# CNC glass cutting line

**Who and why**
- For mid-sized flat-glass processors who still load large sheets by crane and cut by hand.
- One line takes a sheet from the rack, scores it under computer control and breaks it into panes.
- Sold and installed through dealers, who need ordinary spare parts and simple setting-up.

**Glass**
- Sheets up to 3660 x 2440 mm, 3 to 19 mm thick. The heaviest weighs 424 kg.
- Racks stand on both sides of the line. Sheets lean back 5° from upright, lower edge 200 mm above the floor, in stacks up to 500 mm deep.

**Performance**
- Rack to line in one minute.
- Straight and curved scores anywhere on the sheet, placed within 0.5 mm.
- Cutting head traverse of at least 150 m/min; scoring force up to 200 N.
- Full-length and full-width breaks in the heaviest sheet without lifting it by hand.
- One operator can shift a scored sheet for breaking.

**Site**
- Working height 800 mm, to match customers' tables.
- No longer than 14 m and no heavier than 7 t. Flat concrete floor, no pit.
- Supply: 380 V, 50 Hz, three-phase, 63 A socket; compressed air at 0.6 MPa.
- Indoors, with glass chips, dust and cutting oil.

**Safety**
- An emergency stop at every station halts the whole line. A gripped sheet stays gripped.
- The customer's fence switches must connect to the same stop.

**Making and cost**
- 100 lines a year.
- Mid-priced: cost matters, but not at the expense of speed or sheet size.
- We are steel fabricators and machine builders. Our tube and plate come in inch sizes, and nothing over 3 m fits our mill, router or laser.

---

**One loader for two racks**

The heaviest sheet sets most of the loads: 424 kg, or 4.16 kN. Racks on both sides suggest two loaders, but each has to be about 4.1 m long to carry a 3660 sheet. With two, the line passes 16 m, so one loader must serve both sides.

I could tilt the whole roller bed. That would swing its shafts, wheels and frame with every sheet, and the drive would have to uncouple. Instead the bed stays level, and two sets of four arms fold into it from opposite sides. Twelve shafts carry 72 wheels of 120 mm. Four gaps between shafts are 420 mm wide, leaving 300 mm between wheel rims. Two folded arms side by side take 282 mm over their links.

Each arm carries a bar with three 220 mm suction cups. At -80 kPa, twelve cups with 208 mm inside the lip pull 12 x 2.72 = 32.6 kN. With friction of 0.3 on dusty glass they hold 9.8 kN along the sheet, 2.4 times its weight. Folded and sunk, the cups lie 10 mm below the wheel tops. Opposing cups then clear each other by only 5 mm.

The arms turn 95°, to match the racks' lean. Parallel links of 235 mm carry the bars. Turning them 20° raises the sheet 76 mm off its rack and draws it back 31 mm. Sheet and bars need about 1.1 kN m for this, plus friction. A 0.75 kW gearmotor with a worm stage and a brake turns one 38.1 mm shaft for all four bars.

The loader runs on floor rails, 905 mm each side of centre. That is travel enough for a 500 mm stack and the 60 mm that the sheet's lower edge swings outward. A raised sheet hangs 0.83 m outside the near wheels, which gives 3.5 kN m of overturning. The loader, at an estimated 2 t with its centre about half a metre inside them, resists with roughly 10 kN m.

**Swinging 424 kg without a jolt**

With the arms nearly flat, the sheet's centre is 1.04 m from the hinge: 4.3 kN m. The arms bring this to an estimated 6.5 kN m. The lever on the beam then has an effective arm of 177 mm, so the push is 6.5/0.177 = 37 kN. An air cylinder at 0.6 MPa would need a 280 mm bore, and hydraulics would add a power pack the site doesn't otherwise need.

I use a crank of 230 mm and a coupler of 650 mm. They stand near dead centre at both ends, so a motor at steady speed starts and lands the sheet gently. A 2.2 kW motor gives about 15 N m; through 200:1 and a 3:1 chain that is 9 kN m before losses. The crank needs most partway up, about 3.8 kN m.

The crank shaft is 63.5 mm of 42CrMo4. At the drive's 12 kN m peak the coupler pushes 68 kN, 135 mm from the bearing's centre: 68,000 x 135/25,140 = 365 MPa, against a yield of 650. Near flat, though, the coupler's line passes 51 mm from the crank's centre. If an arm jams there, 9 kN m pushes 176 kN and bends the shaft at 945 MPa. The inverter must cap the crank at 68 x 0.051 = 3.5 kN m there. With the arms raised the line passes 68 mm away, so the cap is 68 x 0.068 = 4.6 kN m. Neither limit is in the model yet. The crank is welded on with preheat. Its weld sees 37,000 x 71/25,140 = 104 MPa with each heavy sheet, and its fatigue life has still to be worked out.

The tilt beam is a tube of 101.6 x 152.4 mm, 9.53 mm thick, with its narrow side along the arms. A 152.4 mm square tube would hang 50 mm lower under the raised arms and meet a rack's ledge. Three of the four arms lie on one side of the lever, so the beam carries 4.9 kN m of torsion, or 20 MPa. It twists about 0.4° to the farthest arm. I accept that, because the cup stems are sprung and swivel.

Between two hinges 990 mm apart, the lever bends the beam by at most 37 x 0.505 x 0.485/0.99 = 9.2 kN m. That is 70 MPa, or 127 at the drive's peak. At that peak each of the lever's two plates puts 34 x 0.237 = 8.1 kN m into its welds on the beam, 72 mm across and 101 mm down. With 7 mm throats on both sides they see about 130 MPa. The arms' cheeks, with 3.3 mm throats, see about 80 under the heaviest sheet.

A 1.1 kW motor drives the wheels. Its long chain passes under the folded arms, and short chains rise to the shafts. The long chain meshes with each double sprocket on both runs, so these stand whole half-links apart, 6.35 mm. Acetal strips and keepers hold it in mesh.

**Scoring at 3 m/s**

The glass lies still while a bridge moves along it and a carriage moves across. A screw of 40 mm lead would turn at 4,500 rpm for 180 m/min, while a 32 mm screw 4.2 m long starts to whip near 220 rpm. Rack and pinion has no such limit. A 45-tooth helical pinion advances 300 mm a turn, so 3,000 rpm through 5:1 gives 180 m/min.

Driving one end only would be cheaper. But the 2,250 N peak thrust acting 1.47 m off centre makes 3.3 kN m. Bushings 220 mm apart at each end would see 7.5 kN each, and they are rated at 5.5 kN. So each end gets a 1.2 kW servo.

Profile rails need a straight machined seat, and the table's side beams are 4.3 m long, too long for our mill. Supported round rails with self-aligning bushings can be shimmed straight on a welded beam.

The bridge beam is 3.06 m long, also beyond the mill, so its rail and rack shoulders are extruded in. A 200 N scoring force at mid-span bends it under 0.2 mm. The end plates are reamed and doweled with the beam once the bridge is square, so the three can only be replaced as a set.

The head's 25 mm cylinder gives 295 N at 0.6 MPa, about 250 N after spring and valve losses. A proportional valve sets the force. The scoring wheel trails its swivel axis by 2 mm, and a 100 W servo steers it round curves. Its 30 mm stroke ends 0.5 mm above the felt, low enough for 3 mm glass. Raised, it clears 19 mm glass on lifted belts by 5.5 mm.

**Moving and breaking the sheet**

Four belts carry glass onto the scoring table, then sink 2 mm below the felt. Six 63 mm cylinders give 11.2 kN to lift sheet and belt frame, about 7.7 kN.

Both tables float glass on air. A 19 mm sheet needs only 2,500 x 9.81 x 0.019 = 466 Pa beneath it. Hollow side beams, joists and ribs serve as ducts. Deck boards are 25 mm MDF under 3 mm felt; the scoring table's are butted at mid-length to suit the router and laser.

Three beech-topped bars, one lengthwise and two crosswise, rise 23 mm above the felt to open a score. Two 80 mm cylinders give each 5.7 kN, against about 4.5 kN for sheet and bar. Acetal guides take side load off the rods.

**Making, wiring and fitting**

At 100 lines a year, frames are sawn tube and laser-cut plate, welded. Bearing seats on the arms are bored in line after welding; at 3.16 m the tilt frames need a portable boring bar. Covers and cabinets are folded sheet. The bridge's end covers are 3 mm ABS formed over a mould, with 3° draft. Drives, bearings, guides, cylinders and switchgear are bought, so dealers can get spares.

Three energy chains serve loader, bridge and carriage. Hoses and leads cross to the arms along the tilt axis, where they only twist.

On the loader, the floor rails are anchored first, then the chassis is set on them. Tilt drives, wheel shafts and the long chain go in before the arms; the short chains and guards go on last. On the scoring table, the belt spines slide in under the joists before the carrier frame is screwed on from above. The bridge follows. Chain tensioners, slotted motor plates, grease nipples and belts spliced in place keep service simple.

**Check against the brief**

- Sheet size and weight: met in reach and lifting force. Head travel between the end switches is 3875 x 2728 mm. The breakout table is 3630 mm long, so a full sheet overhangs it by 30 mm in all.
- Racks: met for lean and edge height. Stack depth: met on racks with a level ledge. The raised arms' tilt beam passes 221 mm above the floor, 21 mm over a ledge at 200 mm; a beam 152.4 mm deep would pass at 171 mm and meet it once the cups reach about 350 mm into the stack. At the rails the ledge may be 60 mm thick, to clear the rail stops, and stand out 25 mm before a full stack, to clear the wheel boxes. A ledge square to the leaning glass rises up to 500 x tan 5° = 44 mm toward the loader, so its front must first be measured. Where it stands above 221 mm, the full depth is missed, and needs racks that carry the sheet only beyond the ends of the 3.16 m beam.
- One minute: about 48 s from the axis speeds, with 3 s to grip; to be timed.
- Traverse: met, 180 m/min, except near the ends of travel: end switches hold the bridge's last 280 mm and the carriage's last 170 mm to 60 m/min. Scoring force: met, about 250 N available.
- Placing within 0.5 mm: to be tested.
- Breaking without lifting: the lift is met for a sheet centred over the bar's cylinders. More than 0.22 m off centre, the heaviest sheet stalls one cylinder of a cross bar, so the table needs a centring mark. The break itself isn't shown: the sheet's weight puts at most 466 x 1.22²/2/(0.019²/6) = 5.8 MPa on a lengthwise score. If scored 19 mm glass needs more, hold-downs must be added; off-centre sheets and break quality to be tested.
- One operator shifting a sheet: to be tested. Airflow through the 4 mm holes decides it.
- Height: met, 800 mm. Length: met, 12.3 m of 14.
- Mass: met by estimate, 5.9 t of 7; to be weighed.
- Floor: met, with no pit; the rails, the chain trough between them and the console need anchors.
- Supply: met. 20 kW of motors draws about 45 A of 63 at 0.85 efficiency and 0.8 power factor. Air is used at 0.6 MPa.
- Chips, dust and oil: the shafts' bearing units are sealed, guides wiped and the main pivot bushes greased; life to be tested.
- Emergency stop: met; buttons at loader, console and breakout table share one circuit with the fence switches, and the vacuum pump keeps running. Grip through a mains failure: missed. The vacuum valves latch, so they keep the grip without current, and a battery-fed horn on the valve block still sounds when the vacuum falls. But the 5 l tank must be sized to hold the sheet for five minutes without power, as EN 13155 asks of vacuum lifters. For that, the cups' leakage on dusty glass has to be measured first; the holding time is then to be tested.
- Machine limits: missed on the mill by the tilt frames, hence the boring bar. Volume: not shown; the hours for two lines a week have to be worked out. Cost: not costed.

Some compromises remain. The loader's chains are partly open and rely on the fence. Someone setting up inside it could be caught, so sheet covers must close the open runs, clear of the swinging arms. The controller refuses to tilt arms whose bars are sunk more than 20°, because their lowest cups would graze the end wheels. If the mains fail at full speed, the bridge may need an estimated 0.5 m to stop, so near the end of its travel it will reach the buffers. These and the caps behind them must be sized for the energy left there, and so must the carriage's buffers, which it can reach in the same way.

**Grip, chains, buffers and tilt torque**

The model that follows still has the unsized vacuum reserve, the open chains, the unchecked buffers and the uncapped tilt torque. All four could hurt someone and hold up release.

design.py (build123d, millimetres) builds the pieces and their assembly, and ends with product, the parts list, where each made piece names the folder of its shop programs. Part 1 of 6:

FILE: design.py
"""CNC glass cutting line: a double-sided tilting loader, a scoring table with its bridge, and a breakout table."""

import math
from collections import defaultdict
from contextlib import contextmanager
from functools import cache

from build123d import *


# ---------------------------------------------------------------- sizes

T1, T2, T3, T5, T6, T10, T13, T16, T19, T25, T32, T38 = 1.52, 2.28, 3.04, 4.76, 6.35, 9.53, 12.7, 15.88, 19.05, 25.4, 31.75, 38.1
HEIGHT = 800
SHEET_KG = 424  # the largest sheet, 3660 x 2440 x 19
LEAD = 0.5  # lead-in chamfer
EDGE_BREAK = 0.3  # on the cut edges of sheet and tube that a hand meets
CLINCH = {4: (5.4, 7.9), 5: (6.4, 8.7)}  # hole and body of self-clinching nuts
END_PLAY = 1.2  # between a pin's clip and a welded or folded fork
TAKE_UP = 14  # a chain drive's motor slides so far in its slots
PRESS = 0.06  # a bronze bush is so much larger than its seat
GROUND = 0.04  # a long shaft is ground so much under its bearings' bore, which leaves room for its plating

# Floor track. Tubes are (width, height, wall), flat bars (width, height).
TRACK_X, TRACK_L, TRACK = (-3330, -1065), 3620, (76.2, 44.45, T6)
SLEEPER, SLEEPER_PITCH, ANCHOR_PITCH = (270, 50.8), 595, 220
CHAIR, CHAIR_L = (38.1, 31.75), 152
TRACK_TOP = T10 + CHAIR[1] + TRACK[1]
STOP_Y, STOP_H = 1760, 54  # the stops are cut down so that the tilt beams swing over them

# Loader chassis, about its own centre line
LOADER_X, LOADER_Y = -1885, 115
SILL, SILL_X, SILL_Z = (101.6, 152.4, T6), (-3975, -105), 265
SILL_TOP = SILL_Z + SILL[1]
ROW_Y = 805
CROSS, CROSS_L = (76.2, 76.2, 3), 2 * ROW_Y - SILL[0]
DRIVE_CROSS, CRANK_CROSS = (76.2, 76.2, T6), (76.2, 101.6, T10)  # under the tilt drives
CROSS_TOP = SILL_Z + CROSS[1]
POST, BEARING_RAIL = (50.8, 50.8, 3), (50.8, T32)
BOX_W, BOX_L, BOX_H = 172, 1640, 150  # wheel boxes
RAIL_WHEEL_D, AXLE_D, AXLE_Y, WHEEL_PIN = 160, 38.1, 640, 64
AXLE_Z = TRACK_TOP + RAIL_WHEEL_D / 2
GAUGE = TRACK_X[1] - TRACK_X[0]
FLANGE_PITCH, FLANGE_T = 144, 15  # FL208 flange housing
TREAD = TRACK[0] + 0.6  # between the flanges of the wheels on the guiding rail; those on the other rail have none, so the gauge is free
BUFFER_L, BUFFER_Z = 25, 115

# Wheel conveyor
SHAFT_X = (-3930, -3620, -3200, -2950, -2630, -2210, -1900, -1560, -1140, -890, -570, -150)
SHAFT_D, SHAFT_L, WHEEL_D, WHEEL_PITCH = 25.4, 2110, 120, 410
WHEEL_OUT = 100  # an end wheel beside a cup stands so much further out
SHAFT_Z = HEIGHT - WHEEL_D / 2
PILLOW_H, PILLOW_PITCH, PILLOW_L, PILLOW_FOOT = 28.6, 86, 108, 4  # PP205 pillow block
RAIL_TOP = SHAFT_Z - PILLOW_H
POST_TOP = RAIL_TOP - BEARING_RAIL[1]
# Shafts that share a bearing rail in the near, middle and far row; arms, couplers and lift motors swing through the gaps
RUNS = {-1: ((0, 1), (2, 3), (4,), (5, 6), (7,), (8, 9, 10), (11,)),
        0: ((0, 1), (2, 3, 4), (5, 6, 7), (8, 9, 10), (11,)),
        1: ((0, 1), (2, 3, 4), (5,), (6, 7), (8, 9), (10,), (11,))}
SPROCKET_R, SPROCKET_TEETH, TOOTH_W, CHAIN_T, CHAIN_W = 30.5, 15, 7.2, 6, 17  # 08B chain
CHAIN_Y, CHAIN_GAP, COUNTER_Z = 740, 35, 391
IDLER_D, IDLER_HOLE = 28.575, 29
LINK_PITCH, CHAIN_LINKS = 12.7, {0: 70, 250: 94, 310: 100, 340: 104, 570: 132}  # by the length of the run of shafts
TENSIONER_Z, TENSIONER_ARM, RIDER_R, FEED_TAKE_UP = 621, 100, 20, 40
CHAIN_GUIDE, CHAIN_GUIDE_L = (63.5, 5), SHAFT_X[-1] - SHAFT_X[1] + 60
WEAR_T, WEAR_STRIPS, WEAR_PITCH = 7.938, 4, 400
KEEPER_D, KEEPER_L, KEEPER_Y = 31.75, 70, 765
KEEPER_Z = COUNTER_Z + SPROCKET_R + CHAIN_T + 0.5 + KEEPER_D / 2
GUARD_W, GUARD_TOP, GUARD_H, GUARD_END, GUARD_NOSE = 108, 792, 117, 60, 35
SHOE_Z = SHAFT_Z + SPROCKET_R + CHAIN_T + 1
GUARD_SCREW_X, GUARD_SCREW_Z = 28, 692

# Tilt frames: x along the beam, u along the arms, v toward the glass, all from the pivot
PIVOT_Y, PIVOT_Z, TILT = 1020, 490, 95
ARM_SHIFT = 83  # the two sets of arms fold side by side
ARM_X = tuple(x - ARM_SHIFT for x in (-1525, -535, 535, 1525))
BEAM, BEAM_L, BEAM_U, BEAM_V = (101.6, 152.4, T10), 3160, -166, 25  # narrow along the arms, so that it passes over a rack's ledge when they are raised
ARM_W, ARM_TIP, ARM_FACE, ARM_BACK = 101.6, 1025, 65, (-62, -22)
ARM_HEEL, TIE_U, TIE_L = (-252, 105), 420, 100
HINGE_X = (-1415, -425, 1235)
PIN_D, BUSH_D, LUG_R = 50, 58, 48
SHANK_D, PIN_HEAD = PIN_D - 0.15, 6  # still runs when its bush has closed in the press fit
FORK_D = SHANK_D + 0.25  # takes up what the welding jig leaves out of line
HINGE_GRIP = T25 + 2 + 2 * T16
EYE_D, EYE_L, ROD_D, ROD_HOLE, ROD_SEAT = 88.9, 63.5, 38.1, 38.5, 35
LEVER_GRIP = EYE_L + 2 + 2 * T16
LEVER_PIN, LEVER_R, LEVER_OFF = (280, 110), 55, 135
CRANK_Y, CRANK, COUPLER, CRANK_D = 341, 230, 650, 63.5
PEDESTAL_H, PEDESTAL_PITCH, PEDESTAL_L, PEDESTAL_FOOT = 69.85, 216, 267, 41  # Type E pillow block, 2-1/2 inch
CRANK_Z = CROSS_TOP + T32 + PEDESTAL_H
CRANK_FACE = LEVER_OFF - EYE_L / 2 - 1
CRANK_SHAFT_L, TILT_CHAIN_X, TILT_MOTOR = 400, -64, (242, 480)
BIG_R, SMALL_R = 228, 76  # 45 and 15 teeth for 20B chain
CRANK_GRIP = T38 + EYE_L + 2
LIFT_U, LIFT_V, LIFT_D, LINK_U = -90, 15, 38.1, 1000
LINK, LINK_UP, LINK_DOWN, LINK_PIN = 235, 78, 39.6, 16
LINK_W = ARM_W + 2 + 2 * T6
PEEL = 20  # the links turn so far to lift a sheet off its rack and away from the next
BOSS_D, BOSS_BORE, SLEEVE_D, HUB_L = 57, 44, 22, 30
LIFT_MOTOR_X = (135, 170)
HOSE_X, HOSE_V, HOSE_HOLE = -1260, -34, 32
VENT_X, VENT_V, VENT_D = (1200, 1240), 50, 22  # two holes in the tilt beam, from its middle
BAR_ENDS, BAR_FACE, BAR_H = (-195, 1630), 30, 57
BAR_SLOTS, SLOT_L = (585, 1345), 378
CUP_U = (-44, 605, 1405)  # the far cups are set in their slots like the near ones
CUP_D, CUP_H, CUP_STAND, FEELER_U = 220, 35, 70, 210

# Gearmotors: (half the case, its depth, motor diameter, motor length) but for the lift motor
TILT_GEAR, TRAVEL_GEAR, LIFT_GEAR, FEED_GEAR = (135, 190, 190, 295), (80, 140, 160, 300), (70, 120, 145, 400), (65, 110, 150, 240)

# Cabinet and console
CABINET, CABINET_X, CABINET_Z = (220, 1500, 565), -3990, 95
DOOR, DOOR_Y, DOOR_LAP = (715, 535, 18), 361, 22
DOORWAY, DOOR_SKIN = (DOOR[0] - 2 * DOOR_LAP, DOOR[1] - 2 * DOOR_LAP), DOOR[2] + 0.5
DOOR_HINGE_Z, HINGE_OUT, HINGE_GROOVE = 190, 9, 40.3  # a clip in the pin's groove keeps the door from being lifted off
FAN, FAN_CUT, FAN_Z, BUTTON_Z, LOCK_IN = 200, 177, -75, 178, 45
LAMP_Y, STOP_BUTTON_Y = (130, -15), -150
SHELF, SHELF_L, SHELF_Y = (38.1, 38.1, T6), 1130, 480
AIR_UNIT_Z, AIR_UNIT_PITCH = 470, 130
AIR_UNIT_X, DUMP_X, EAR_PITCH = 900, 1060, 84  # the tables' air unit and dump valve hang on the far girder
DIN_L, DIN_Z, PANEL = 640, 105, (660, 400, 25)  # mounting plate and its rails
DEVICES = {"Breakers": (162, 85, 75), "Contactors": (92, 85, 95), "Starters": (90, 125, 110), "Power supply": (63, 125, 113), "Safety relay": (45, 100, 112),
           "Controller": (150, 100, 85), "Terminals": (150, 62, 50), "Inverter": (100, 170, 112), "Servo drive": (80, 170, 175), "Swivel drive": (45, 170, 150),
           "Braking resistor": (60, 150, 90)}
CABINET_PANEL_Z, CONSOLE_PANEL_Z, LUG_DEPTH = 302, 370, 28
TOWER_AT, ROOF_EYE_Y = (-75, -225), 630
CONSOLE_X, CONSOLE_Y, CONSOLE_W = 4390, 2280, 1000
DESK = ((-700, 680), (-750, 775), (-350, 840))
HOOD = ((-349, 842), (-220, 1165), (0, 1165), (0, 1120))
PEDESTAL = ((0, 105), (0, 60), (-400, 60), (-400, 680), (-696, 680))
MONITOR, MONITOR_Y, HMI, HMI_Y = (390, 270), -90, (160, 145), 340
KEYBOARD_Y, MOUSE_Y, BUTTONS_Y = -130, -420, 290
CONSOLE_FOOT, ENTRY, ENTRY_X = (-640, 100), (70, 360), -200  # its feet and its cable entry
MAIN_SWITCH_AT, EARTH_AT = (250, 740), (250, 140)

# Tables
TABLE_L, TABLE_W, EDGING = 4400, 3000, (38, 44)
RAMP = ((-22, -19), (22, -19), (22, -7), (15, 19), (-22, 19))  # section of the end edgings, upward and outward
HALF = TABLE_W / 2 - EDGING[0]
DECK_T, FELT_T, AIR_HOLE, AIR_PORT, AIR_PITCH = 25, 3, 4, 8, 190  # air holes
DECK_Z = HEIGHT - FELT_T - DECK_T
SIDE, SIDE_L = (101.6, 228.6, T10), TABLE_L - 2 * (EDGING[0] + T10)
SIDE_Y = HALF - T1  # shims lie between side beam and rail
JOIST, JOIST_X = (76.2, 76.2, T6), tuple(TABLE_L / 2 + 460 * i for i in range(-4, 5))
JOIST_Z = DECK_Z - JOIST[1]
GIRDER, GIRDER_L, GIRDER_Y = (152.4, 203.2, T10), 3800, 1010
LEG, LEG_X, LEG_Z = (152.4, 203.2, T10), (735, 2260, 3785), 106
LEG_TOP = JOIST_Z - GIRDER[1]
BRACE, BRACE_RISE, CROSS_BRACE_RISE = (76.2, 114.3, T6), 250, 110
TIE, TIE_TOP, KING_H = (152.4, 101.6, T6), 460, 165
FOOT_OFF = 50
BLOWER_PITCH = 280
DUCT_D, RIB_DUCT_D = 44, 35  # air passages from side beam to joist and from apron to rib
BELT_Y, BELT_W, BELT_T, BELT_SLOT = (-855, -285, 285, 855), 50, 3, 62
PULLEY_D, PULLEY_W, CROWN, PULLEY_X, BELT_LIFT = 175, 56, 0.4, (140, 4275), 8
PULLEY_SHAFT_D, PULLEY_HUB, PULLEY_PIN, PULLEY_RIM, BELT_SEAT = 38.1, (60, 52), 40, PULLEY_D + 4, BELT_W + 1
HEAD_R, HEAD_TEETH, HEAD_PIN = 38.6, 19, 18  # the head shaft's sprocket
PLUMMER_H, PLUMMER_PITCH, PLUMMER_L, PLUMMER_FOOT = 49.2, 137, 184, 18  # P208 pillow block
PULLEY_Z = HEIGHT - 2 - BELT_T - PULLEY_D / 2
PAD_TOP, PAD_W = PULLEY_Z - PLUMMER_H, 60
BELT_TAKE_UP, JACK_X, JACK_Z = (-45, 5), 275, PAD_TOP + 10  # each tail bearing slides so far on its pad
LIFT_X, SPINE_X, SPINE_Y, SPINE = (560, 1540, 2860, 3840), (232, 4375), 570, (50.8, 76.2, 5)
STUB_L, PACKER, CARRIER_L = 60, T32, 4000
STUB, LIFT_TUBE = (T32, 50.8), (50.8, 50.8, 5)
SPINE_TOP = PAD_TOP - T19
SPINE_Z, STUB_TOP = SPINE_TOP - SPINE[1], SPINE_TOP + STUB[1]
BELT_MOTOR = (4090, 474)
DECK_L = TABLE_L / 2 - EDGING[0]  # boards and felt are butted at mid-table, to fit the router and the laser
INNER_W, OUTER_W = BELT_Y[1] - BELT_Y[0] - BELT_SLOT, HALF - BELT_Y[3] - BELT_SLOT / 2
STRIP_Y = (OUTER_W / 2 - HALF, -SPINE_Y, 0, SPINE_Y, HALF - OUTER_W / 2)
DECK_SCREW_Y, SINK_D, SUNK = 140, 14, 0.28  # countersinks for ISO 10642 M6
BUTT_SCREW = 20  # from a board's end on the middle joist
EDGING_SCREW_Y, WOOD_SINK_D, PILOT = (EDGING[1] - DECK_T) / 2 - FELT_T, 8 + 2 * SUNK, (3, 36)  # wood screws 4 x 70 into the boards' edges
SIDE_SCREWS, STRIP_SCREWS, END_SCREWS = (400, 6), (190, 3), (440, 7)  # their pitch and number along each kind of edging
# ISO 21287 cylinders by bore: (square, height without the stroke), (screws, their pitch), (rod, its thread)
CYLINDER, CYLINDER_SCREWS, PISTON_ROD = {63: (76, 49), 80: (96, 54)}, {63: (6, 56.5), 80: (8, 72)}, {63: (16, 10), 80: (20, 12)}
LIFT_BORE, BAR_BORE, PORT_Z = 63, 80, (14, 42)
KEY_HOLE = 20  # lets a screw and its key into a tube

BREAK_X, BAR_X, BAR_Y, BAR_SLOT, BAR_W, BAR_STROKE = (4440, 8070), (5710, 6957), -325, 30, 25.4, 25
BREAK_L, BREAK_MID = BREAK_X[1] - BREAK_X[0] - 2 * EDGING[0], sum(BREAK_X) / 2
FIELD_X = ((BREAK_X[0] + EDGING[0], BAR_X[0] - BAR_SLOT / 2), (BAR_X[0] + BAR_SLOT / 2, BAR_X[1] - BAR_SLOT / 2), (BAR_X[1] + BAR_SLOT / 2, BREAK_X[1] - EDGING[0]))
FIELD_Y = ((-HALF, BAR_Y - BAR_SLOT / 2), (BAR_Y + BAR_SLOT / 2, HALF))
FIELD_IN = 130  # from a field's edge to its joists and screws
RIB_X = tuple(x for a, b in FIELD_X for x in (a + FIELD_IN, (a + b) / 2, b - FIELD_IN))
APRON, RIB, RUNNER, RUNNER_Y = (50.8, 127, 3), (50.8, 76.2, T6), (101.6, 101.6, 3), 865
STAND_X, STAND_Z, STAND_FEET, STRUT, STRUT_RISE = (5010, 7430), LEG_Z, 100, (50.8, 88.9, 3), 220
STAND_TOP, APRON_INLET = JOIST_Z - RUNNER[1], (7700, 690)
BAR_TOP, LONG_BAR_H, CROSS_BAR_H, LONG_CARRIER_Z = HEIGHT - 2, 18, 55, 605
BREAK_SCREWS = ((BAR_X[1] - BAR_X[0]) / 3, 9)  # along the edging
BAR_POST, GUIDE_RIBS = (50.8, T19), (0, 2, 5, 8)  # a post runs between guides on each of these ribs
BAR_POST_X = sorted([RIB_X[i] - BREAK_MID - 54 for i in GUIDE_RIBS] + [-1400, -1080, -470, -150, 180, 780, 1060, 1330])
BAR_GUIDE, BAR_GUIDE_Z, BAR_GUIDE_PITCH, BAR_PLAY = (60, T32, 50.8), 732, 36, 0.4
POST_GUIDES, CARRIER_GUIDES = (w + 2 * BAR_PLAY + BAR_GUIDE[1] for w in (BAR_POST[1], BAR_W))  # from guide to guide
BAR_CYLINDER_Y = RUNNER_Y - RUNNER[0] / 2 - 60
HEAD_POCKET = 13  # in a breaking bar's underside, over the rod's screw
CROSS_CARRIER = (BAR_W, 44.45)
CROSS_CARRIER_Z = BAR_TOP - CROSS_BAR_H - CROSS_CARRIER[1]
BAR_CYLINDER_H = CROSS_CARRIER_Z - STAND_TOP
RUNG_TOP = LONG_CARRIER_Z - BAR_CYLINDER_H - T13
BAR_SPAN = ((APRON[0] + 5 - HALF, FIELD_Y[0][1] - 2), (FIELD_Y[1][0] + 2, HALF - APRON[0] - 5))
TROUGH, TROUGH_X, TROUGH_Z = (800, 2 * RUNNER_Y - RUNNER[0], 440), BAR_X[1], 215
TROUGH_LIP, LIP_RELIEF = 60, 9  # a lip along each open edge stiffens the floor under the blower
STATION_X, STATION_Z, PEDAL_X, PEDAL_Y = (5400, 7300), 700, (5710, 6330, 6957), 1450  # stop buttons and pedals on the far side

# Bridge, about its middle; carriage and head, from the beam's front face
BRIDGE_X, CARRIAGE_Y = 4160, 1340
GUIDE_Z, GUIDE_L, GUIDE_OUT, GUIDE_H, GUIDE_FOOT, GUIDE_PITCH, GUIDE_ROWS = 718, 4250, 37, 70, 60, 200, 40  # SBR30 supported rail
BUSHING_X, BUSHING_L, BUSHING_PITCH = 110, 70, 50  # SBR30UU
RACK, RACK_HOLE, RACK_PITCH, MODULE, PINION_R = 20, 7.5, 125, 2, 47.75  # 45 helical teeth, 300 mm a turn; the holes are measured from the rack's back
RACK_CLEAR = 7  # the racks' holes for M6, ISO 273 coarse
RACK_Z, MESH = GUIDE_Z - GUIDE_FOOT / 2, 1.5  # the rack's back lies against the rail's foot; the gearboxes slide so far each way to set the mesh
PINION_Z = RACK_Z - RACK + MODULE - PINION_R
END_Y = HALF + GUIDE_H
BRIDGE_REACH = SIDE_L / 2 - BUFFER_L - BUSHING_X - BUSHING_L / 2
# Two switches run onto each long flag: the first holds the axis to 1 m/s, and the second stops it short of its buffer.
HOME_X, HOME_Z, HOME_SHORT, FLAG = 140, 561, 45, (T6, T25)  # the bridge needs 230 to slow from 3 m/s, and 30 more to stop
SWITCH_Y, FLAG_X, SWITCH_SHORT, BEAM_FLAG = 85, 15, 25, (T19, 7.938)  # the carriage needs 110 and 15
GANTRY, GANTRY_X, GANTRY_Z, GANTRY_WALL = (130, 116), -110, 890, 8
PORTS = tuple((x, z) for x in (20, 110) for z in (-46, 46))
DOWELS, DOWEL_HOLE = ((8, 50), (122, -50)), 5.99  # reamed through end plate and beam together once the bridge is squared
SERVO_HOLES, SERVO_PILOT = (128, 70), 100
COVER = ((-195, 548), (195, 548), (225, 780), (178, 835), (160, 1000), (-160, 1000), (-178, 835), (-225, 780))
COVER_Y, COVER_DEPTH, COVER_T, COVER_SCREWS = 1520, 162, 3, ((-105, 810), (105, 810), (0, 975))
COVER_DRAFT, COVER_LIP = 3, 8  # the rim stands so far outside the outline
COVER_INLET, COVER_INLET_D, TRAY_Z, TRAY_W, TRAY_SCREWS = (135, 95), 44, 848, 110, (-1300, -430, 430, 1300)
TRAY_PLAY = 2  # the tray's screws have so much room each way in their slots
SMALL_CHAIN, LARGE_CHAIN, CHAIN_FLOOR = (54, 35), (91, 50), 3  # energy chains, 38 x 25 and 75 x 35 inside
LANE_X, LANE_Y, LANE_Z = 208, 35, 1050  # the bridge chain's moving end, on the carriage
TOW_X, TOW_Z, TOW_SCREWS, TOW_NOTCH = -102, 382, (590, 640), (50, 7)  # the table chain's moving end
CHAIN_TROUGH_X, CHAIN_TROUGH_Y, CHAIN_TROUGH_Z = (60, 2400), COVER_Y + COVER_INLET[1], 180
FLOOR_TROUGH_Y, FLOOR_END_Y = (-620, 560), 500  # the loader's chain, between the rails
WAY_Z, WAY_L, WAY_H, WAY_PITCH, BLOCK_Y, BLOCK_HOLES = (-33, 33), 3000, 30, 60, 62, (36, 32)  # HGR20, HGH20CA
WAY_HOLE = 6  # HGR20 holes for M5; each rail is the template through which its own threads in the beam are spotted
CARRIAGE_W, CARRIAGE_Z, TOP_X = 236, (836, 972), (-205, 145)
CARRIAGE_REACH = END_Y - BUFFER_L - CARRIAGE_W / 2
FLAG_Y, FLAG_PITCH = CARRIAGE_REACH - SWITCH_SHORT / 2, 120
BEAM_RACK_X = 35
Y_PINION_X = BEAM_RACK_X + RACK - MODULE + PINION_R
FRONT_X = -WAY_H - T13
SLIDE_H, SLIDE_Z, SLIDE_HOLES, SLIDE_RAIL_Z = 28, 911, 26, (846, 966)  # HGR15, HGH15CA
SPINDLE_X, SWIVEL_X, STROKE_Y, STROKE = -96, -166.3, 50, 30
HOUSING, HOUSING_Z = (2 * (FRONT_X - SLIDE_H - SPINDLE_X), 46, 76), 858
HOUSING_TOP = HOUSING_Z + HOUSING[2]
HEAD_BELT_Z, HEAD_PULLEYS = 957, (23, 23 / 3)  # 48 and 16 teeth of 3 mm
SCORE_D, SCORE_T, SCORE_BORE, TRAIL, SCORE_Z = 4.1, 1.08, 1.4, 2, HEIGHT + 0.5 + STROKE  # the stroke ends just above the felt
SCORE_SLOT = 1.2  # the wheel turns freely in its holder
HOLDER_Z, HOLDER_SCREW, HOLDER_FLAT = 845, 5, 3.5
NOSE, NOSE_SLOT = 2.5, (-5, 6)  # the slot is off centre, so that the holder seats one way only
PULLEY_SCREW, PULLEY_FLAT, FLAT_L = -10, 5.5, 9.525
HEAD_COVER, HEAD_COVER_R = ((190, 1095), (190, 1240), (-245, 1165), (-255, 845)), 230
HEAD_NOTCH, CHAIN_NOTCH, HEAD_SCREW_X = (-72, 970), 140, (-150, 20)
TANK_X, SENSOR_AT, VALVE_AT = -168, (-150, -80), (-85, -75)

STEEL, S355, SHEET, C45, BRONZE, ALLOY = "mild steel S235", "structural steel S355", "steel DC01", "steel C45", "phosphor bronze", "aluminium 6061-T6"
WHITE, MAGENTA, SLATE, BLACK, GREY = "#dcdcd4 paint", "#c8488f paint", "#4a505e paint", "#1c1c1e paint", "#b4b7b2 paint"
ZINC, RUBBER, FELT, ACETAL = "zinc steel", "black rubber", "#3e3e42 felt", ("acetal (POM)", "#e8e8e0 plastic")
HOSE, CHAIN_BLACK, EARTH = "#2a2a2c plastic", "#2e2e2a plastic", "#8ab42c plastic"

X, Y, Z = Vector(1, 0, 0), Vector(0, 1, 0), Vector(0, 0, 1)
ALONG_X, ALONG_Y, ALONG_Z = Plane.YZ, Plane.XZ, Plane.XY
ON, UNDER = (Align.CENTER, Align.CENTER, Align.MIN), (Align.CENTER, Align.CENTER, Align.MAX)
CUT = Mode.SUBTRACT
BOTH = (-1, 1)
PITCH = {3: 0.5, 4: 0.7, 5: 0.8, 6: 1, 8: 1.25, 10: 1.5, 12: 1.75, 14: 2, 16: 2, 20: 2.5, 24: 3}
CLEAR = {3: 3.4, 4: 4.5, 5: 5.5, 6: 6.6, 8: 9, 10: 11, 12: 13.5, 14: 16, 16: 17.5, 20: 22}

# ---------------------------------------------------------------- list of pieces, and features that many share

pieces = {}


def made(name, material=STEEL, finish=WHITE, **more):
    pieces[name] = {"folder": name.lower().replace(" ", "_"), "material": material, "finish": finish, **more}
    return cache


def bought(name, sold_as, finish, grams, material="steel", **more):
    pieces[name] = {"bought": sold_as, "finish": finish, "material": material, "grams": grams, **more}
    return cache


def thread(d, start, way, length, male=False, pitch=None):
    return {"male": male, "d": d, "pitch": pitch or PITCH[d], "from": tuple(start), "to": tuple(Vector(start) + way * length)}


def at(x=0, y=0, z=0, up=Z, along=None):
    """A place whose z points up, and whose x points along."""
    return Plane((x, y, z), x_dir=along or (Y if abs(up.X) > 0.99 else X), z_dir=up).location


def corners(a, b=None, z=0, x=0, y=0):
    return [(x + i * a / 2, y + j * (b or a) / 2, z) for i in BOTH for j in BOTH]


def row(pitch, count):
    return [(i - (count - 1) / 2) * pitch for i in range(count)]


def drill(d, depth, points, face=Z):
    """Holes from points on the face that looks that way."""
    with Locations(*[at(*p, up=face) for p in points]):
        Cylinder(d / 2, depth, align=UNDER, mode=CUT)


def slots(width, play, depth, points, turn=0, face=Z):
    """Slots from points on the face that looks that way, in which a screw moves by play each way."""
    with BuildSketch(*[at(*p, up=face) for p in points]) as sketch:
        SlotCenterToCenter(2 * play, width, turn)
    extrude(sketch.sketch, depth, dir=-face, mode=CUT)


def break_edges(part, t, size, where=lambda edge: True):
    """Chamfers the cut edges on both sides of a sheet t thick, or at both ends of a tube t long; size 0 leaves them as cut."""
    across = lambda edge: abs(edge.length - t) < 0.01
    if size:
        chamfer([edge for face in part.faces() if any(map(across, face.edges())) for edge in face.edges() if where(edge) and not across(edge)], size)


def boss(d, height, points=((0, 0, 0),), face=Z):
    with Locations(*[at(*p, up=face) for p in points]):
        Cylinder(d / 2, height, align=ON)


def block(xs, ys, zs, mode=Mode.ADD):
    """A box between pairs of limits; a single number is a size about zero."""
    spans = [s if isinstance(s, tuple) else (-s / 2, s / 2) for s in (xs, ys, zs)]
    with Locations(tuple(sum(s) / 2 for s in spans)):
        Box(*(abs(b - a) for a, b in spans), mode=mode)


def outline(*points, radius=0):
    area = sum(a[0] * b[1] - a[1] * b[0] for a, b in zip(points, points[1:] + points[:1]))
    with BuildSketch() as sketch:
        Polygon(*(points if area > 0 else points[::-1]), align=None)
        if radius:
            fillet(sketch.vertices(), radius)
    return sketch.sketch


def slab(length, width, radius=3, x=0, y=0):
    with BuildSketch() as sketch:
        with Locations((x, y)):
            RectangleRounded(length, width, radius) if radius else Rectangle(length, width)
    return sketch.sketch


def tangents(circles):
    """The straight spans of a cord drawn anticlockwise round circles (x, y, r); r = 0 is a corner, and r < 0 presses on it from outside."""
    spans = []
    for (x, y, r), (u, v, s) in zip(circles, circles[1:] + circles[:1]):
        turn = math.atan2(v - y, u - x) - math.acos((r - s) / math.hypot(u - x, v - y))
        out = Vector(math.cos(turn), math.sin(turn))
        spans.append((Vector(x, y) + out * r, Vector(u, v) + out * s))
    return spans


def cord_length(circles):
    runs = [b - a for a, b in tangents(circles)]
    return sum(run.length + abs(r) * math.radians(before.get_angle(run)) for (_, _, r), before, run in zip(circles, runs[-1:] + runs, runs))


def wrap(*circles):
    """The outline of such a cord."""
    spans = tangents(circles)
    with BuildSketch() as sketch:
        with BuildLine():
            for (a, b), (c, _) in zip(spans, spans[1:] + spans[:1]):
                Line(a, b)
                if (c - b).length > 0.01:
                    TangentArc(b, c, tangent=b - a)
        make_face()
    return sketch.sketch


def tube(width, height, wall=0):
    """Section of a rectangular tube, or of a flat bar."""
    with BuildSketch() as sketch:
        if wall:
            RectangleRounded(width, height, 1.5 * wall)
            RectangleRounded(width - 2 * wall, height - 2 * wall, 0.5 * wall, mode=CUT)
        else:
            Rectangle(width, height)
    return sketch.sketch


def bent(points, t, radii=None):
    """Section of a folded sheet that lies to the left of the line through points."""
    line = [Vector(p) for p in points]
    ways = [(b - a).normalized() for a, b in zip(line, line[1:])]
    lefts = [Z.cross(w) for w in ways]
    other = [p + (a + b) * (t / (1 + a.dot(b))) for p, a, b in zip(line, lefts[:1] + lefts, lefts + lefts[-1:])]
    radii = radii or [math.ceil(1.25 * t)] * (len(line) - 2)
    outside = [a.cross(b).Z > 0 for a, b in zip(ways, ways[1:])]
    with BuildSketch() as sketch:
        with BuildLine():
            FilletPolyline(*line, radius=[r + t * o for r, o in zip(radii, outside)])
            FilletPolyline(*other, radius=[r + t * (not o) for r, o in zip(radii, outside)])
            Line(line[0], other[0])
            Line(line[-1], other[-1])
        make_face()
    return sketch.sketch


def channel(width, height, t):
    """A folded U with its back on the x axis."""
    return bent([(-width / 2, height), (-width / 2, 0), (width / 2, 0), (width / 2, height)], t)


def prism(sketch, plane, length, start=None, mode=Mode.ADD):
    """Extrudes a sketch along the positive axis across the plane, from start, or about zero."""
    way = Vector(*map(abs, plane.z_dir))
    extrude(Pos(way * (-length / 2 if start is None else start)) * (plane * sketch), length, dir=way, mode=mode)


def spin(*profile):
    """Revolves (diameter, z) points about z."""
    revolve(Plane.XZ * outline(*[(d / 2, z) for d, z in profile]), Axis.Z)


def ring(outside, bore, length, start=0, lead=LEAD):
    """A turned ring with all four edges chamfered."""
    a, b, c = start, start + length, 2 * lead
    spin((bore + c, a), (outside - c, a), (outside, a + lead), (outside, b - lead), (outside - c, b), (bore + c, b), (bore, b - lead), (bore, a + lead))


def ground_shaft(bore, length, start=None):
    """A shaft along z for bearings of that bore, from start or about zero, with a lead-in at both ends."""
    d, a = bore - GROUND, -length / 2 if start is None else start
    b = a + length
    spin((0, a), (d - LEAD, a), (d, a + 2 * LEAD), (d, b - 2 * LEAD), (d - LEAD, b), (0, b))


def length_of(size, plane, length, edge=0):
    """A plain length of tube or flat bar, about its middle."""
    with BuildPart() as part:
        prism(tube(*size), plane, length)
        break_edges(part, length, edge)
    return part.part


def plate(sketch, t, *holes, edge=0):
    """A flat piece on z = 0, with through holes given as (diameter, points)."""
    with BuildPart() as part:
        extrude(sketch, t, dir=Z)
        break_edges(part, t, edge)
        for d, points in holes:
            drill(d, t, [(p[0], p[1], t) for p in points])
    return part.part


def brace(size, span, rise):
    """A tube along x whose ends stand upright once it climbs by rise over span."""
    half, slope = math.hypot(span, rise) / 2, rise / span * size[1]
    with BuildPart() as part:
        prism(tube(*size), ALONG_X, 2 * (half + slope))
        prism(outline((-half - slope, -size[1]), (half - slope, -size[1]), (half + slope, size[1]), (slope - half, size[1])), ALONG_Y, 2 * size[0], mode=Mode.INTERSECT)
    return part.part


def tray(length, width, sides, ends, t):
    """A sheet on z = 0 with two sides and two ends folded up, and relieved corners."""
    relief = 2 * (math.ceil(1.25 * t) + t + 1)
    prism(channel(width, sides, t), ALONG_X, length - relief)
    prism(channel(length, ends, t), ALONG_Y, width - relief)


# ---------------------------------------------------------------- standard parts

CAP_HEAD = {3: (5.5, 2.5), 4: (7, 3), 5: (8.5, 4), 6: (10, 5), 8: (13, 6), 10: (16, 8), 12: (18, 10), 14: (21, 12), 16: (24, 14), 20: (30, 17)}
NUT = {6: (10, 5.2), 8: (13, 6.8), 12: (18, 10.8), 14: (21, 12.8), 20: (30, 18), 24: (36, 21.5)}
STANDARD = {"Screw": "ISO4762", "Sunk screw": "ISO10642", "Hex screw": "ISO4017", "Set screw": "ISO4026",
            "Nut": "ISO4032", "Thin nut": "ISO4035", "Lock nut": "ISO7040", "Clinch nut": "CLINCH"}


def hexagon(flats, start, length, mode=Mode.ADD):
    with BuildSketch() as sketch:
        RegularPolygon(flats / 2, 6, major_radius=False)
    prism(sketch.sketch, ALONG_Z, length, start, mode)


@cache
def make_screw(d, length):
    with BuildPart() as part:
        Cylinder(d / 2, length, align=UNDER)
        Cylinder(CAP_HEAD[d][0] / 2, d, align=ON)
        hexagon(CAP_HEAD[d][1], 0.45 * d, d, CUT)
    return part.part


@cache
def make_sunk_screw(d, length):
    with BuildPart() as part:
        spin((0, 0), (2.24 * d, 0), (d, -0.62 * d), (d, -length), (0, -length))
        hexagon(d - 2, -0.44 * d, d, CUT)
    return part.part


@cache
def make_hex_screw(d, length):
    with BuildPart() as part:
        Cylinder(d / 2, length, align=UNDER)
        hexagon(NUT[d][0], 0, 0.625 * d)
    return part.part


@cache
def make_set_screw(d, length):
    with BuildPart() as part:
        Cylinder(d / 2, length, align=UNDER)
        hexagon(d / 2, -0.39 * length, length, CUT)
    return part.part


@cache
def make_nut(d):
    with BuildPart() as part:
        hexagon(NUT[d][0], 0, NUT[d][1])
        Hole(d / 2)
    return part.part


@cache
def make_thin_nut(d):
    with BuildPart() as part:
        hexagon(NUT[d][0], 0, d / 2)
        Hole(d / 2)
    return part.part


@cache
def make_lock_nut(d):
    with BuildPart() as part:
        hexagon(NUT[d][0], 0, NUT[d][1])
        boss(0.87 * NUT[d][0], NUT[d][1] + 0.3 * d)
        Hole(d / 2)
    return part.part


pieces["Washer"] = {"bought": "ISO7089 M6"}


@cache
def make_washer():
    with BuildPart() as part:
        Cylinder(6, 1.6, align=ON)
        Hole(3.2)
    return part.part


pieces["Slot washer"] = {"bought": "ISO7089 M14"}


@cache
def make_slot_washer():
    with BuildPart() as part:
        Cylinder(14, 2.5, align=ON)
        Hole(7.5)
    return part.part


def large_washer(d, bore, t):
    """Spreads a screw's load on acetal."""
    with BuildPart() as part:
        boss(d, t)
        Hole(bore / 2)
    return part.part


@bought("Guide washer", "large washer ISO 7093 M6", ZINC, 2.8)
def make_guide_washer():
    return large_washer(18, 6.4, 1.6)


@bought("Keeper washer", "large washer ISO 7093 M10", ZINC, 12)
def make_keeper_washer():
    return large_washer(30, 10.5, 2.5)


pieces["Wood screw"] = {"bought": "WOOD 4x70"}


@cache
def make_wood_screw():
    with BuildPart() as part:
        spin((0, 0), (8, 0), (4, -2), (4, -65), (0, -70))
    return part.part


pieces["Dowel"] = {"bought": "ISO2338 6x30"}


@cache
def make_dowel():
    with BuildPart() as part:
        Cylinder(3, 30, align=ON)
        chamfer(part.edges().filter_by(GeomType.CIRCLE), 0.6)
    return part.part


@cache
def make_clinch_nut(d):
    shank, body = CLINCH[d]
    with BuildPart() as part:
        spin((d, -0.9), (shank, -0.9), (shank, 0), (body, 0), (body, 2), (d, 2))
    return part.part


@bought("Grease nipple", "grease nipple DIN 71412 A M6", ZINC, 3, threads=[thread(6, (0, 0, 0), -Z, 6, True)])
def make_grease_nipple():
    with BuildPart() as part:
        spin((0, -6), (6, -6), (6, 3.5), (4.8, 5), (6.5, 8), (4, 10), (0, 10))
        hexagon(7, 0, 3)
        Hole(1)
    return part.part


@bought("Earth stud", "weld stud M6 for earthing, with ring terminal and nut", ZINC, 12, STEEL)
def make_earth_stud():
    with BuildPart() as part:
        boss(14, 4)
        hexagon(10, 4, 5)
        boss(6, 16)
    return part.part


pieces["E-clip"], pieces["Hinge clip"] = {"bought": "DIN6799 12"}, {"bought": "DIN6799 6"}


def e_clip(groove, outside, t):
    with BuildPart() as part:
        Cylinder(outside / 2, t, align=ON)
        Hole(groove / 2)
        block((0, outside), 0.85 * groove, (0, t), CUT)
    return part.part


@cache
def make_e_clip():
    return e_clip(12, 23, 1.3)


@cache
def make_hinge_clip():
    return e_clip(6, 12, 0.7)


@bought("Circlip", "circlip DIN 471 50 x 2", "blackened steel", 10, "spring steel", flexible=True)
def make_circlip():
    with BuildPart() as part:
        Cylinder(29, 2, align=ON)
        Hole(23.5)
        block((0, 30), 5, (0, 2), CUT)
    return part.part


@bought("Shim ring", "shim rings DIN 988 50 x 62, chosen to take up a pin's end play", "steel", 8)
def make_shim_ring():
    with BuildPart() as part:
        Cylinder(31, 1, align=ON)
        Hole(PIN_D / 2)
    return part.part


@bought("Spring pin", "spring pin ISO 8752 10 x 60", "blackened steel", 22, "spring steel")
def make_spring_pin():
    with BuildPart() as part:
        Cylinder(5, 60)
        Hole(3)
    return part.part


@bought("Buffer", "rubber buffer 40 x 25 with M8 stud", RUBBER, 60, "rubber", threads=[thread(8, (0, 0, 0), -Z, 12, True)])
def make_buffer():
    with BuildPart() as part:
        spin((0, -12), (8, -12), (8, 0), (42, 0), (40, BUFFER_L), (0, BUFFER_L))
    return part.part


@bought("Levelling foot", "levelling foot M24 x 140, pad 60", ZINC, 700, threads=[thread(24, (0, 0, 18), Z, 140, True)])
def make_levelling_foot():
    with BuildPart() as part:
        spin((0, 0), (60, 0), (60, 8), (24, 8), (24, 158), (0, 158))  # sets the working height by 50 each way
        hexagon(27, 8, 10)
    return part.part


def insert_ring(bore, outside, width, collar):
    """The inner ring of a bearing insert, with its locking collar."""
    half, end = width / 2, width / 2 + collar
    with BuildPart() as part:
        spin((bore, 1 - half), (bore + 2, -half), (outside, -half), (outside, half + 0.5), (outside + 5, half + 0.5), (outside + 5, end), (bore + 2, end), (bore, end - 1))
    return part.part


def pillow(height, length, width, foot, pitch, hole, bore, sole=None):
    """A pillow block about its shaft, which lies along z; the foot is toward -y."""
    with BuildPart() as part:
        Cylinder(height - 0.6, width)
        block(1.7 * height, (-height, 0), width - 4)
        block(length, (-height, foot - height), sole or width)
        drill(hole, foot, [(x, foot - height, 0) for x in row(pitch, 2)], Y)
        Hole(bore / 2)
    return part.part


SAPP205, HCP208, HCFL208 = (f"{kind} with sealed ball bearing and eccentric clamp collar"
                            for kind in ("pillow block SAPP205-16", "pillow block HCP208-24", "flange unit HCFL208-24"))
TYPE_E = "pillow block Type E 2-1/2 inch with sealed tapered roller bearing and clamp collars"


@bought("Pillow block", SAPP205, WHITE, 260)
def make_pillow_block():
    return pillow(PILLOW_H, PILLOW_L, 32, PILLOW_FOOT, PILLOW_PITCH, 11.5, 34.1)


@bought("Pillow ring", SAPP205, "steel", 70)
def make_pillow_ring():
    return insert_ring(SHAFT_D, 34, 32, 7)


@bought("Pulley bearing", HCP208, GREY, 1600, "cast iron")
def make_pulley_bearing():
    return pillow(PLUMMER_H, PLUMMER_L, 36, PLUMMER_FOOT, PLUMMER_PITCH, 17, 53.1, 54)


@bought("Pulley ring", HCP208, "steel", 300)
def make_pulley_ring():
    return insert_ring(PULLEY_SHAFT_D, 53, 43, 13)


@bought("Pedestal", TYPE_E, WHITE, 5600, "cast iron")
def make_pedestal():
    return pillow(PEDESTAL_H, PEDESTAL_L, 67, PEDESTAL_FOOT, PEDESTAL_PITCH, CLEAR[16], 82.1)


@bought("Pedestal ring", TYPE_E, "steel", 2000)
def make_pedestal_ring():
    with BuildPart() as part:
        add(insert_ring(CRANK_D, 82, 67, 17.3))
        mirror(about=Plane.XY)
    return part.part


@bought("Flange bearing", HCFL208, WHITE, 1250, "cast iron")
def make_flange_bearing():
    with BuildPart() as part:
        extrude(wrap((-FLANGE_PITCH / 2, 0, 16), (0, -1, 49), (FLANGE_PITCH / 2, 0, 16), (0, 1, 49)), FLANGE_T, dir=Z)
        boss(92, 36)
        drill(CLEAR[14], FLANGE_T, [(x, 0, FLANGE_T) for x in row(FLANGE_PITCH, 2)])
        Hole(26.55)
    return part.part


@bought("Flange ring", HCFL208, "steel", 300)
def make_flange_ring():
    return insert_ring(AXLE_D, 53, 36, 12)


def gear_holes(size, x=0, y=0):
    return corners(1.4 * size[0], x=x, y=y)


def gear_threads(size, d):
    return [thread(d, p, Z, 2.5 * d) for p in gear_holes(size)]


def gearmotor(size, screw, bore):
    """A right-angle gearmotor: its face is on z = 0, its output on the z axis, its motor along +x."""
    half, depth, d, length = size
    with BuildPart() as part:
        extrude(slab(2 * half, 2 * half, 0.2 * half), depth)
        for z in (0.2, 0.68):
            for side in BOTH:
                block(1.7 * half, (side * half, side * 0.88 * half), (z * depth, (z + 0.12) * depth), CUT)
        for share, start, end in ((0.6, 0, 0.2), (1, 0.2, 0.24), (0.92, 0.24, 0.76), (1, 0.76, 1)):
            boss(share * d, (end - start) * length, [(half + start * length, 0, depth / 2)], X)
        fillet(part.edges().sort_by(Axis.X)[-1], 0.1 * d)
        block((half + 0.36 * length, half + 0.62 * length), 0.5 * d, (depth / 2, depth / 2 + 0.58 * d))  # terminal box
        drill(screw, 2.5 * screw, gear_holes(size), -Z)
        drill(bore + 0.1, depth, [(0, 0, depth)])
    return part.part


def hollow_output(size, d, bore):
    with BuildPart() as part:
        spin((bore, 2), (bore + 2, 1), (d, 1), (d, size[1] + 0.5), (d + 30, size[1] + 0.5), (d + 30, size[1] + 22), (bore + 2, size[1] + 22), (bore, size[1] + 21))
    return part.part


def keyed_output(d, inside, reach, key_l):
    """A motor's shaft along -z, with its key toward +x."""
    with BuildPart() as part:
        boss(d, inside + reach, [(0, 0, -reach)])
        block((0, d / 2 + round(d / 9)), round(0.3 * d), (1 - reach, 1 + key_l - reach))
    return part.part


def keyed_bore(d, play=0.03, width=None, depth=None):
    Hole((d + play) / 2)
    block((0, d / 2 + (depth or round(d / 9)) + 0.2), (width or round(0.3 * d)) + 0.03, 400, CUT)


def toothed_rim(radius, teeth, width, z=0):
    """A sprocket's rim with its roller seats."""
    with BuildSketch() as sketch:
        Circle(radius)
        with PolarLocations(radius, teeth, start_angle=90 + 180 / teeth):
            Circle(2 * radius / teeth, mode=CUT)
    prism(sketch.sketch, ALONG_Z, width, z - width / 2)


def band(circles, t, width):
    """A closed chain or belt that lies on the circles."""
    with BuildPart() as part:  # without links or teeth
        prism(wrap(*[(x, y, r + t) for x, y, r in circles]), ALONG_Z, width)
        prism(wrap(*circles), ALONG_Z, width, mode=CUT)
    return part.part


def cylinder_body(bore, stroke):
    square, height = CYLINDER[bore][0], CYLINDER[bore][1] + stroke
    screw, pitch = CYLINDER_SCREWS[bore]
    with BuildPart() as part:
        extrude(slab(square, square, 8), height)
        drill(bore, stroke + 20, [(0, 0, stroke + 35)])
        drill(PISTON_ROD[bore][0] + 0.1, height - 30, [(0, 0, height)])
        drill(CLEAR[screw], height, corners(pitch, z=height))
        boss(16, 14, [(square / 2, 0, z) for z in PORT_Z], X)  # air port and valve plug
    return part.part


def cylinder_rod(bore, height):
    rod, screw = PISTON_ROD[bore]
    with BuildPart() as part:
        spin((0, 15), (bore - 0.1, 15), (bore - 0.1, 35), (rod, 35), (rod, height), (screw, height), (screw, height - rod), (0, height - rod))
    return part.part


def rod_thread(bore, height):
    rod, screw = PISTON_ROD[bore]
    return [thread(screw, (0, 0, height), -Z, rod)]


def cylinder_pad(bore):
    width, (screw, pitch) = CYLINDER[bore][0] + 14, CYLINDER_SCREWS[bore]
    return plate(slab(width, width + 55, y=27.5), T13, (screw, corners(pitch)))


def sunk_strip(length, width, height, screws):
    """A flat bar on z = 0, countersunk for M6 screws along its middle."""
    with BuildPart() as part:
        Box(length, width, height, align=ON)
        with Locations(*[(x, 0, height) for x in screws]):
            CounterSinkHole(CLEAR[6] / 2, SINK_D / 2, counter_sink_angle=90)
    return part.part


def bracket_screws(size):
    return [(0, y) for y in row(size[0] - 30, 2)]


def chain_bracket(size):
    """The end of an energy chain: the links go on toward -x, and the cables are tied to the comb toward +x."""
    w, h = size
    with BuildPart() as part:
        block(60, w, (0, h))
        block(60, w - 16, (CHAIN_FLOOR, h), CUT)
        for y in row(10, (w - 20) // 10):
            block((18, 30), (y - 2, y + 2), (0, CHAIN_FLOOR), CUT)
        drill(CLEAR[6], CHAIN_FLOOR, [(*p, CHAIN_FLOOR) for p in bracket_screws(size)])
    return part.part


@bought("Bridge chain", "fixed end bracket with strain-relief comb, on 1750 of energy chain 38 x 25 inside, radius 100", CHAIN_BLACK, 45, "PA6")
def make_bridge_chain():
    return chain_bracket(SMALL_CHAIN)


@bought("Floor chain", "fixed end bracket with strain-relief comb, on 1290 of energy chain 38 x 25 inside, radius 100", CHAIN_BLACK, 45, "PA6")
def make_floor_chain():
    return chain_bracket(SMALL_CHAIN)


@bought("Table chain", "fixed end bracket with strain-relief comb, on 2350 of energy chain 75 x 35 inside, radius 100", CHAIN_BLACK, 70, "PA6")
def make_table_chain():
    return chain_bracket(LARGE_CHAIN)


@bought("Chain end", "moving end bracket with strain-relief comb, for an energy chain 38 x 25 inside", CHAIN_BLACK, 45, "PA6")
def make_chain_end():
    return chain_bracket(SMALL_CHAIN)


@bought("Table chain end", "moving end bracket with strain-relief comb, for an energy chain 75 x 35 inside", CHAIN_BLACK, 70, "PA6")
def make_table_chain_end():
    return chain_bracket(LARGE_CHAIN)


# ---------------------------------------------------------------- loader: track and chassis


@made("Sleeper", finish=BLACK)
def make_sleeper():
    return plate(slab(*SLEEPER), T10, (18, [(x, 0) for x in row(ANCHOR_PITCH, 2)]))  # for M16 anchors


@made("Rail chair", finish=BLACK)
def make_rail_chair():
    return length_of(CHAIR, ALONG_X, CHAIR_L)


@made("Floor rail", S355, BLACK)
def make_floor_rail(edge=EDGE_BREAK):
    return length_of(TRACK, ALONG_Y, TRACK_L, edge=edge)


@made("Rail stop", finish=BLACK)
def make_rail_stop():
    return plate(wrap((-36, 0, 0), (36, 0, 0), (14, STOP_H - 18, 18), (-14, STOP_H - 18, 18)), T25)


@made("Floor trough", SHEET, BLACK)
def make_floor_trough():
    length = FLOOR_TROUGH_Y[1] - FLOOR_TROUGH_Y[0]
    with BuildPart() as part:
        prism(channel(SMALL_CHAIN[0] + 16, SMALL_CHAIN[1], T2), ALONG_Y, length)
        drill(CLEAR[8], T2, [(0, y, T2) for y in row(length - 30, 2)])  # for M8 anchors
    return part.part


@made("Chain pad", finish=BLACK)
def make_chain_pad():
    return plate(slab(56, SMALL_CHAIN[0]), T6, (6, bracket_screws(SMALL_CHAIN)))


def middle_x(run):
    return (SHAFT_X[run[0]] + SHAFT_X[run[-1]]) / 2


def counter_x(run):
    """Where the double sprocket under a run of shafts turns; both runs of the long chain mesh with each, so they stand whole half links apart."""
    step = LINK_PITCH / 2
    return SHAFT_X[-1] + step * round((middle_x(run) - SHAFT_X[-1]) / step)


@made("Sill")
def make_sill():
    return length_of(SILL, ALONG_X, SILL_X[1] - SILL_X[0])


@made("Drive sill")
def make_drive_sill():
    with BuildPart() as part:
        prism(tube(*SILL), ALONG_X, SILL_X[1] - SILL_X[0])
        drill(IDLER_HOLE, SILL[0], [(counter_x(run) - sum(SILL_X) / 2, -SILL[0] / 2, COUNTER_Z - SILL_Z - SILL[1] / 2) for run in RUNS[1][1:]], -Y)
    return part.part


@made("Idler boss")
def make_idler_boss():
    with BuildPart() as part:
        boss(IDLER_D, SILL[0], face=-Z)
        drill(16, 26, [(0, 0, 0)])
    return part.part


WEAR_X = row(CHAIN_GUIDE_L / WEAR_STRIPS, WEAR_STRIPS)


@made("Chain guide")
def make_chain_guide():
    with BuildPart() as part:
        Box(CHAIN_GUIDE_L, *CHAIN_GUIDE, align=UNDER)
        drill(6, CHAIN_GUIDE[1], [(x + dx, 0, 0) for x in WEAR_X for dx in row(WEAR_PITCH, 3)])
    return part.part

@made("Wear strip", *ACETAL)
def make_wear_strip():
    """Carries the long chain's lower run, and holds the chains in mesh under the idlers."""
    return sunk_strip(CHAIN_GUIDE_L / WEAR_STRIPS - 2.5, CHAIN_GUIDE[0], WEAR_T, row(WEAR_PITCH, 3))


@made("Chain keeper", *ACETAL)
def make_chain_keeper():
    """Holds the long chain's upper run down on an idler; it is turned to a new face when worn."""
    with BuildPart() as part:
        boss(KEEPER_D, KEEPER_L)
        Hole(CLEAR[10] / 2)
    return part.part


@made("Keeper lug")
def make_keeper_lug():
    low = SILL_TOP - KEEPER_Z
    return plate(wrap((0, 0, 16), (-20, low, 0), (20, low, 0)), T10, (10, [(0, 0)]))


@made("Chain shoe", SHEET)
def make_chain_shoe():
    """In the long guard, it holds the chain down on the middle sprocket."""
    with BuildPart() as part:
        prism(channel(70, GUARD_TOP - T1 - SHOE_Z, T2), ALONG_X, 12)
    return part.part


@made("Sill cap")
def make_sill_cap():
    return plate(slab(SILL[0] - 4, SILL[1] - 4, 8), T3)


@made("Cross member")
def make_cross_member():
    return length_of(CROSS, ALONG_Y, CROSS_L)


@made("Drive member", S355)
def make_drive_member():
    return length_of(DRIVE_CROSS, ALONG_Y, CROSS_L)


@made("Crank member", S355)
def make_crank_member():
    return length_of(CRANK_CROSS, ALONG_Y, CROSS_L)


@made("Side post")
def make_side_post():
    return length_of(POST, ALONG_Z, POST_TOP - SILL_TOP)


@made("Tensioner post")
def make_tensioner_post():
    with BuildPart() as part:
        add(make_side_post())
        for d, depth in ((CLEAR[8], POST[1]), (KEY_HOLE, POST[2])):
            drill(d, depth, [(0, POST[1] / 2, TENSIONER_Z - (SILL_TOP + POST_TOP) / 2)], Y)
    return part.part


@made("Middle post")
def make_middle_post():
    return length_of(POST, ALONG_Z, POST_TOP - CROSS_TOP)


def offsets(run):
    return [SHAFT_X[i] - SHAFT_X[run[0]] for i in run]


def bearing_rail(run):
    xs, (w, h) = offsets(run), BEARING_RAIL
    with BuildPart() as part:
        prism(tube(w, h), ALONG_X, xs[-1] + PILLOW_L + 4, -PILLOW_L / 2 - 2)
        drill(10, 19, [(x + dx, 0, h / 2) for x in xs for dx in row(PILLOW_PITCH, 2)])
        for side in BOTH:
            spots = [x - GUARD_SCREW_X for x in xs] + [xs[-1] + GUARD_SCREW_X]
            drill(5, 11, [(x, side * w / 2, GUARD_SCREW_Z - RAIL_TOP + h / 2) for x in spots], Y * side)
    return part.part


@made("Bearing rail 0")
def make_bearing_rail_0():
    return bearing_rail((11,))


@made("Bearing rail 250")
def make_bearing_rail_250():
    return bearing_rail((2, 3))


@made("Bearing rail 310")
def make_bearing_rail_310():
    return bearing_rail((0, 1))


@made("Bearing rail 340")
def make_bearing_rail_340():
    return bearing_rail((6, 7))


@made("Bearing rail 570")
def make_bearing_rail_570():
    return bearing_rail((2, 3, 4))


@made("Bearing rail 650")
def make_bearing_rail_650():
    return bearing_rail((5, 6, 7))


@made("Wheel box")
def make_wheel_box(edge=EDGE_BREAK):
    """Drawn with its back down."""
    with BuildPart() as part:
        prism(channel(BOX_W, BOX_H, T6), ALONG_Y, BOX_L)
        break_edges(part, T6, edge)
        axles = [(BOX_W / 2, y, SILL_Z - AXLE_Z) for y in row(2 * AXLE_Y, 2)]
        drill(AXLE_D + 6, BOX_W, axles, X)
        drill(CLEAR[14], BOX_W, [(x, y + dy, z) for x, y, z in axles for dy in row(FLANGE_PITCH, 2)], X)
    return part.part


@made("Wheel box end")
def make_wheel_box_end():
    """About its buffer; it reaches down round the rail, and keeps feet and offcuts from the wheel."""
    sweep = TRACK_TOP + 4 - BUFFER_Z
    with BuildPart() as part:
        block(BOX_W, (sweep - 25, SILL_Z - BUFFER_Z), (0, T10))
        block(TRACK[0] + 12, (sweep - 25, sweep), (0, T10), CUT)
        Hole(4)
    return part.part


@made("Axle", C45, "steel")
def make_axle():
    with BuildPart() as part:
        ground_shaft(AXLE_D, GAUGE + BOX_W + 110)
        drill(10, AXLE_D, [(AXLE_D / 2, 0, z) for z in row(GAUGE - 2 * WHEEL_PIN, 2)], X)
    return part.part


@made("Rail wheel", C45, "blackened steel")
def make_rail_wheel():
    d, bore, half = RAIL_WHEEL_D, AXLE_D + 0.1, TREAD / 2
    with BuildPart() as part:
        spin((bore + 2, -50), (d + 18, -50), (d + 20, -49), (d + 20, -half - 3), (d, -half), (d, half), (d + 20, half + 3), (d + 20, 49), (d + 18, 50),
             (62, 50), (62, 75), (60, 76), (bore, 76), (bore, -49))
        drill(10, 62, [(31, 0, WHEEL_PIN)], X)
    return part.part


@made("Plain wheel", C45, "blackened steel")
def make_plain_wheel():
    d, bore = RAIL_WHEEL_D, AXLE_D + 0.1
    with BuildPart() as part:
        spin((bore + 2, -50), (d - 2, -50), (d, -49), (d, 49), (d - 2, 50), (62, 50), (62, 75), (60, 76), (bore, 76), (bore, -49))
        drill(10, 62, [(31, 0, WHEEL_PIN)], X)
    return part.part


@made("Travel motor plate")
def make_travel_motor_plate():
    top = CROSS_TOP - 10 - AXLE_Z
    return plate(slab(170, top + 80, 6, y=(top - 80) / 2), T10, (AXLE_D + 8, [(0, 0)]), (CLEAR[10], gear_holes(TRAVEL_GEAR)))


TRAVEL_UNIT = "geared motor 380 V 1.5 kW 80:1 with brake, encoder, end cams and shrink-disc clamp"


@bought("Travel gearmotor", TRAVEL_UNIT, WHITE, 42000, threads=gear_threads(TRAVEL_GEAR, 10))
def make_travel_gearmotor():
    return gearmotor(TRAVEL_GEAR, 10, 55)


@bought("Travel output", TRAVEL_UNIT, "steel", 2000)
def make_travel_output():
    return hollow_output(TRAVEL_GEAR, 55, AXLE_D)


# ---------------------------------------------------------------- loader: wheel conveyor


@made("Wheel shaft", C45, "chrome")
def make_wheel_shaft():
    with BuildPart() as part:
        ground_shaft(SHAFT_D, SHAFT_L)
    return part.part


@made("Long wheel shaft", C45, "chrome")
def make_long_wheel_shaft():
    with BuildPart() as part:
        ground_shaft(SHAFT_D, SHAFT_L + WHEEL_OUT)
    return part.part


HUB_D, HUB_SCREW, SPROCKET_SCREW = 44, 20, 17


def hub_thread(z, bore=SHAFT_D, hub=HUB_D, d=8):
    return [thread(d, (0, hub / 2, z), -Y, (hub - bore) / 2)]


@bought("Conveyor wheel", "rubber-tyred conveyor wheel 120 x 26, steel hub, bore 25.4", "#1e1e20 plastic", 330, "PA6", threads=hub_thread(HUB_SCREW))
def make_conveyor_wheel():
    bore, d = SHAFT_D + 0.1, WHEEL_D
    with BuildPart() as part:
        spin((bore, -12), (bore + 2, -13), (d - 10, -13), (d, -7), (d, 7), (d - 10, 13), (d - 30, 13), (d - 36, 7), (HUB_D, 7), (HUB_D, 28), (bore, 28))
        drill(8, HUB_D / 2, [(0, HUB_D / 2, HUB_SCREW)], Y)
    return part.part


@bought("Sprocket", "sprocket 08B-1, 15 teeth, bore 25.4", "blackened steel", 300, threads=hub_thread(SPROCKET_SCREW))
def make_sprocket():
    with BuildPart() as part:
        toothed_rim(SPROCKET_R, SPROCKET_TEETH, TOOTH_W)
        boss(HUB_D, 25)
        Hole(SHAFT_D / 2 + 0.04)
        drill(8, HUB_D / 2, [(0, HUB_D / 2, SPROCKET_SCREW)], Y)
    return part.part


@bought("Idler sprocket", "double sprocket 08B-1, 15 teeth, bronze-bushed bore 20", "blackened steel", 600)
def make_idler_sprocket():
    with BuildPart() as part:
        for z in (0, CHAIN_GAP):
            toothed_rim(SPROCKET_R, SPROCKET_TEETH, TOOTH_W, z)
        boss(HUB_D, 59.4, [(0, 0, CHAIN_Y - CROSS_L / 2 + 0.3)])
        Hole(10.04)
    return part.part
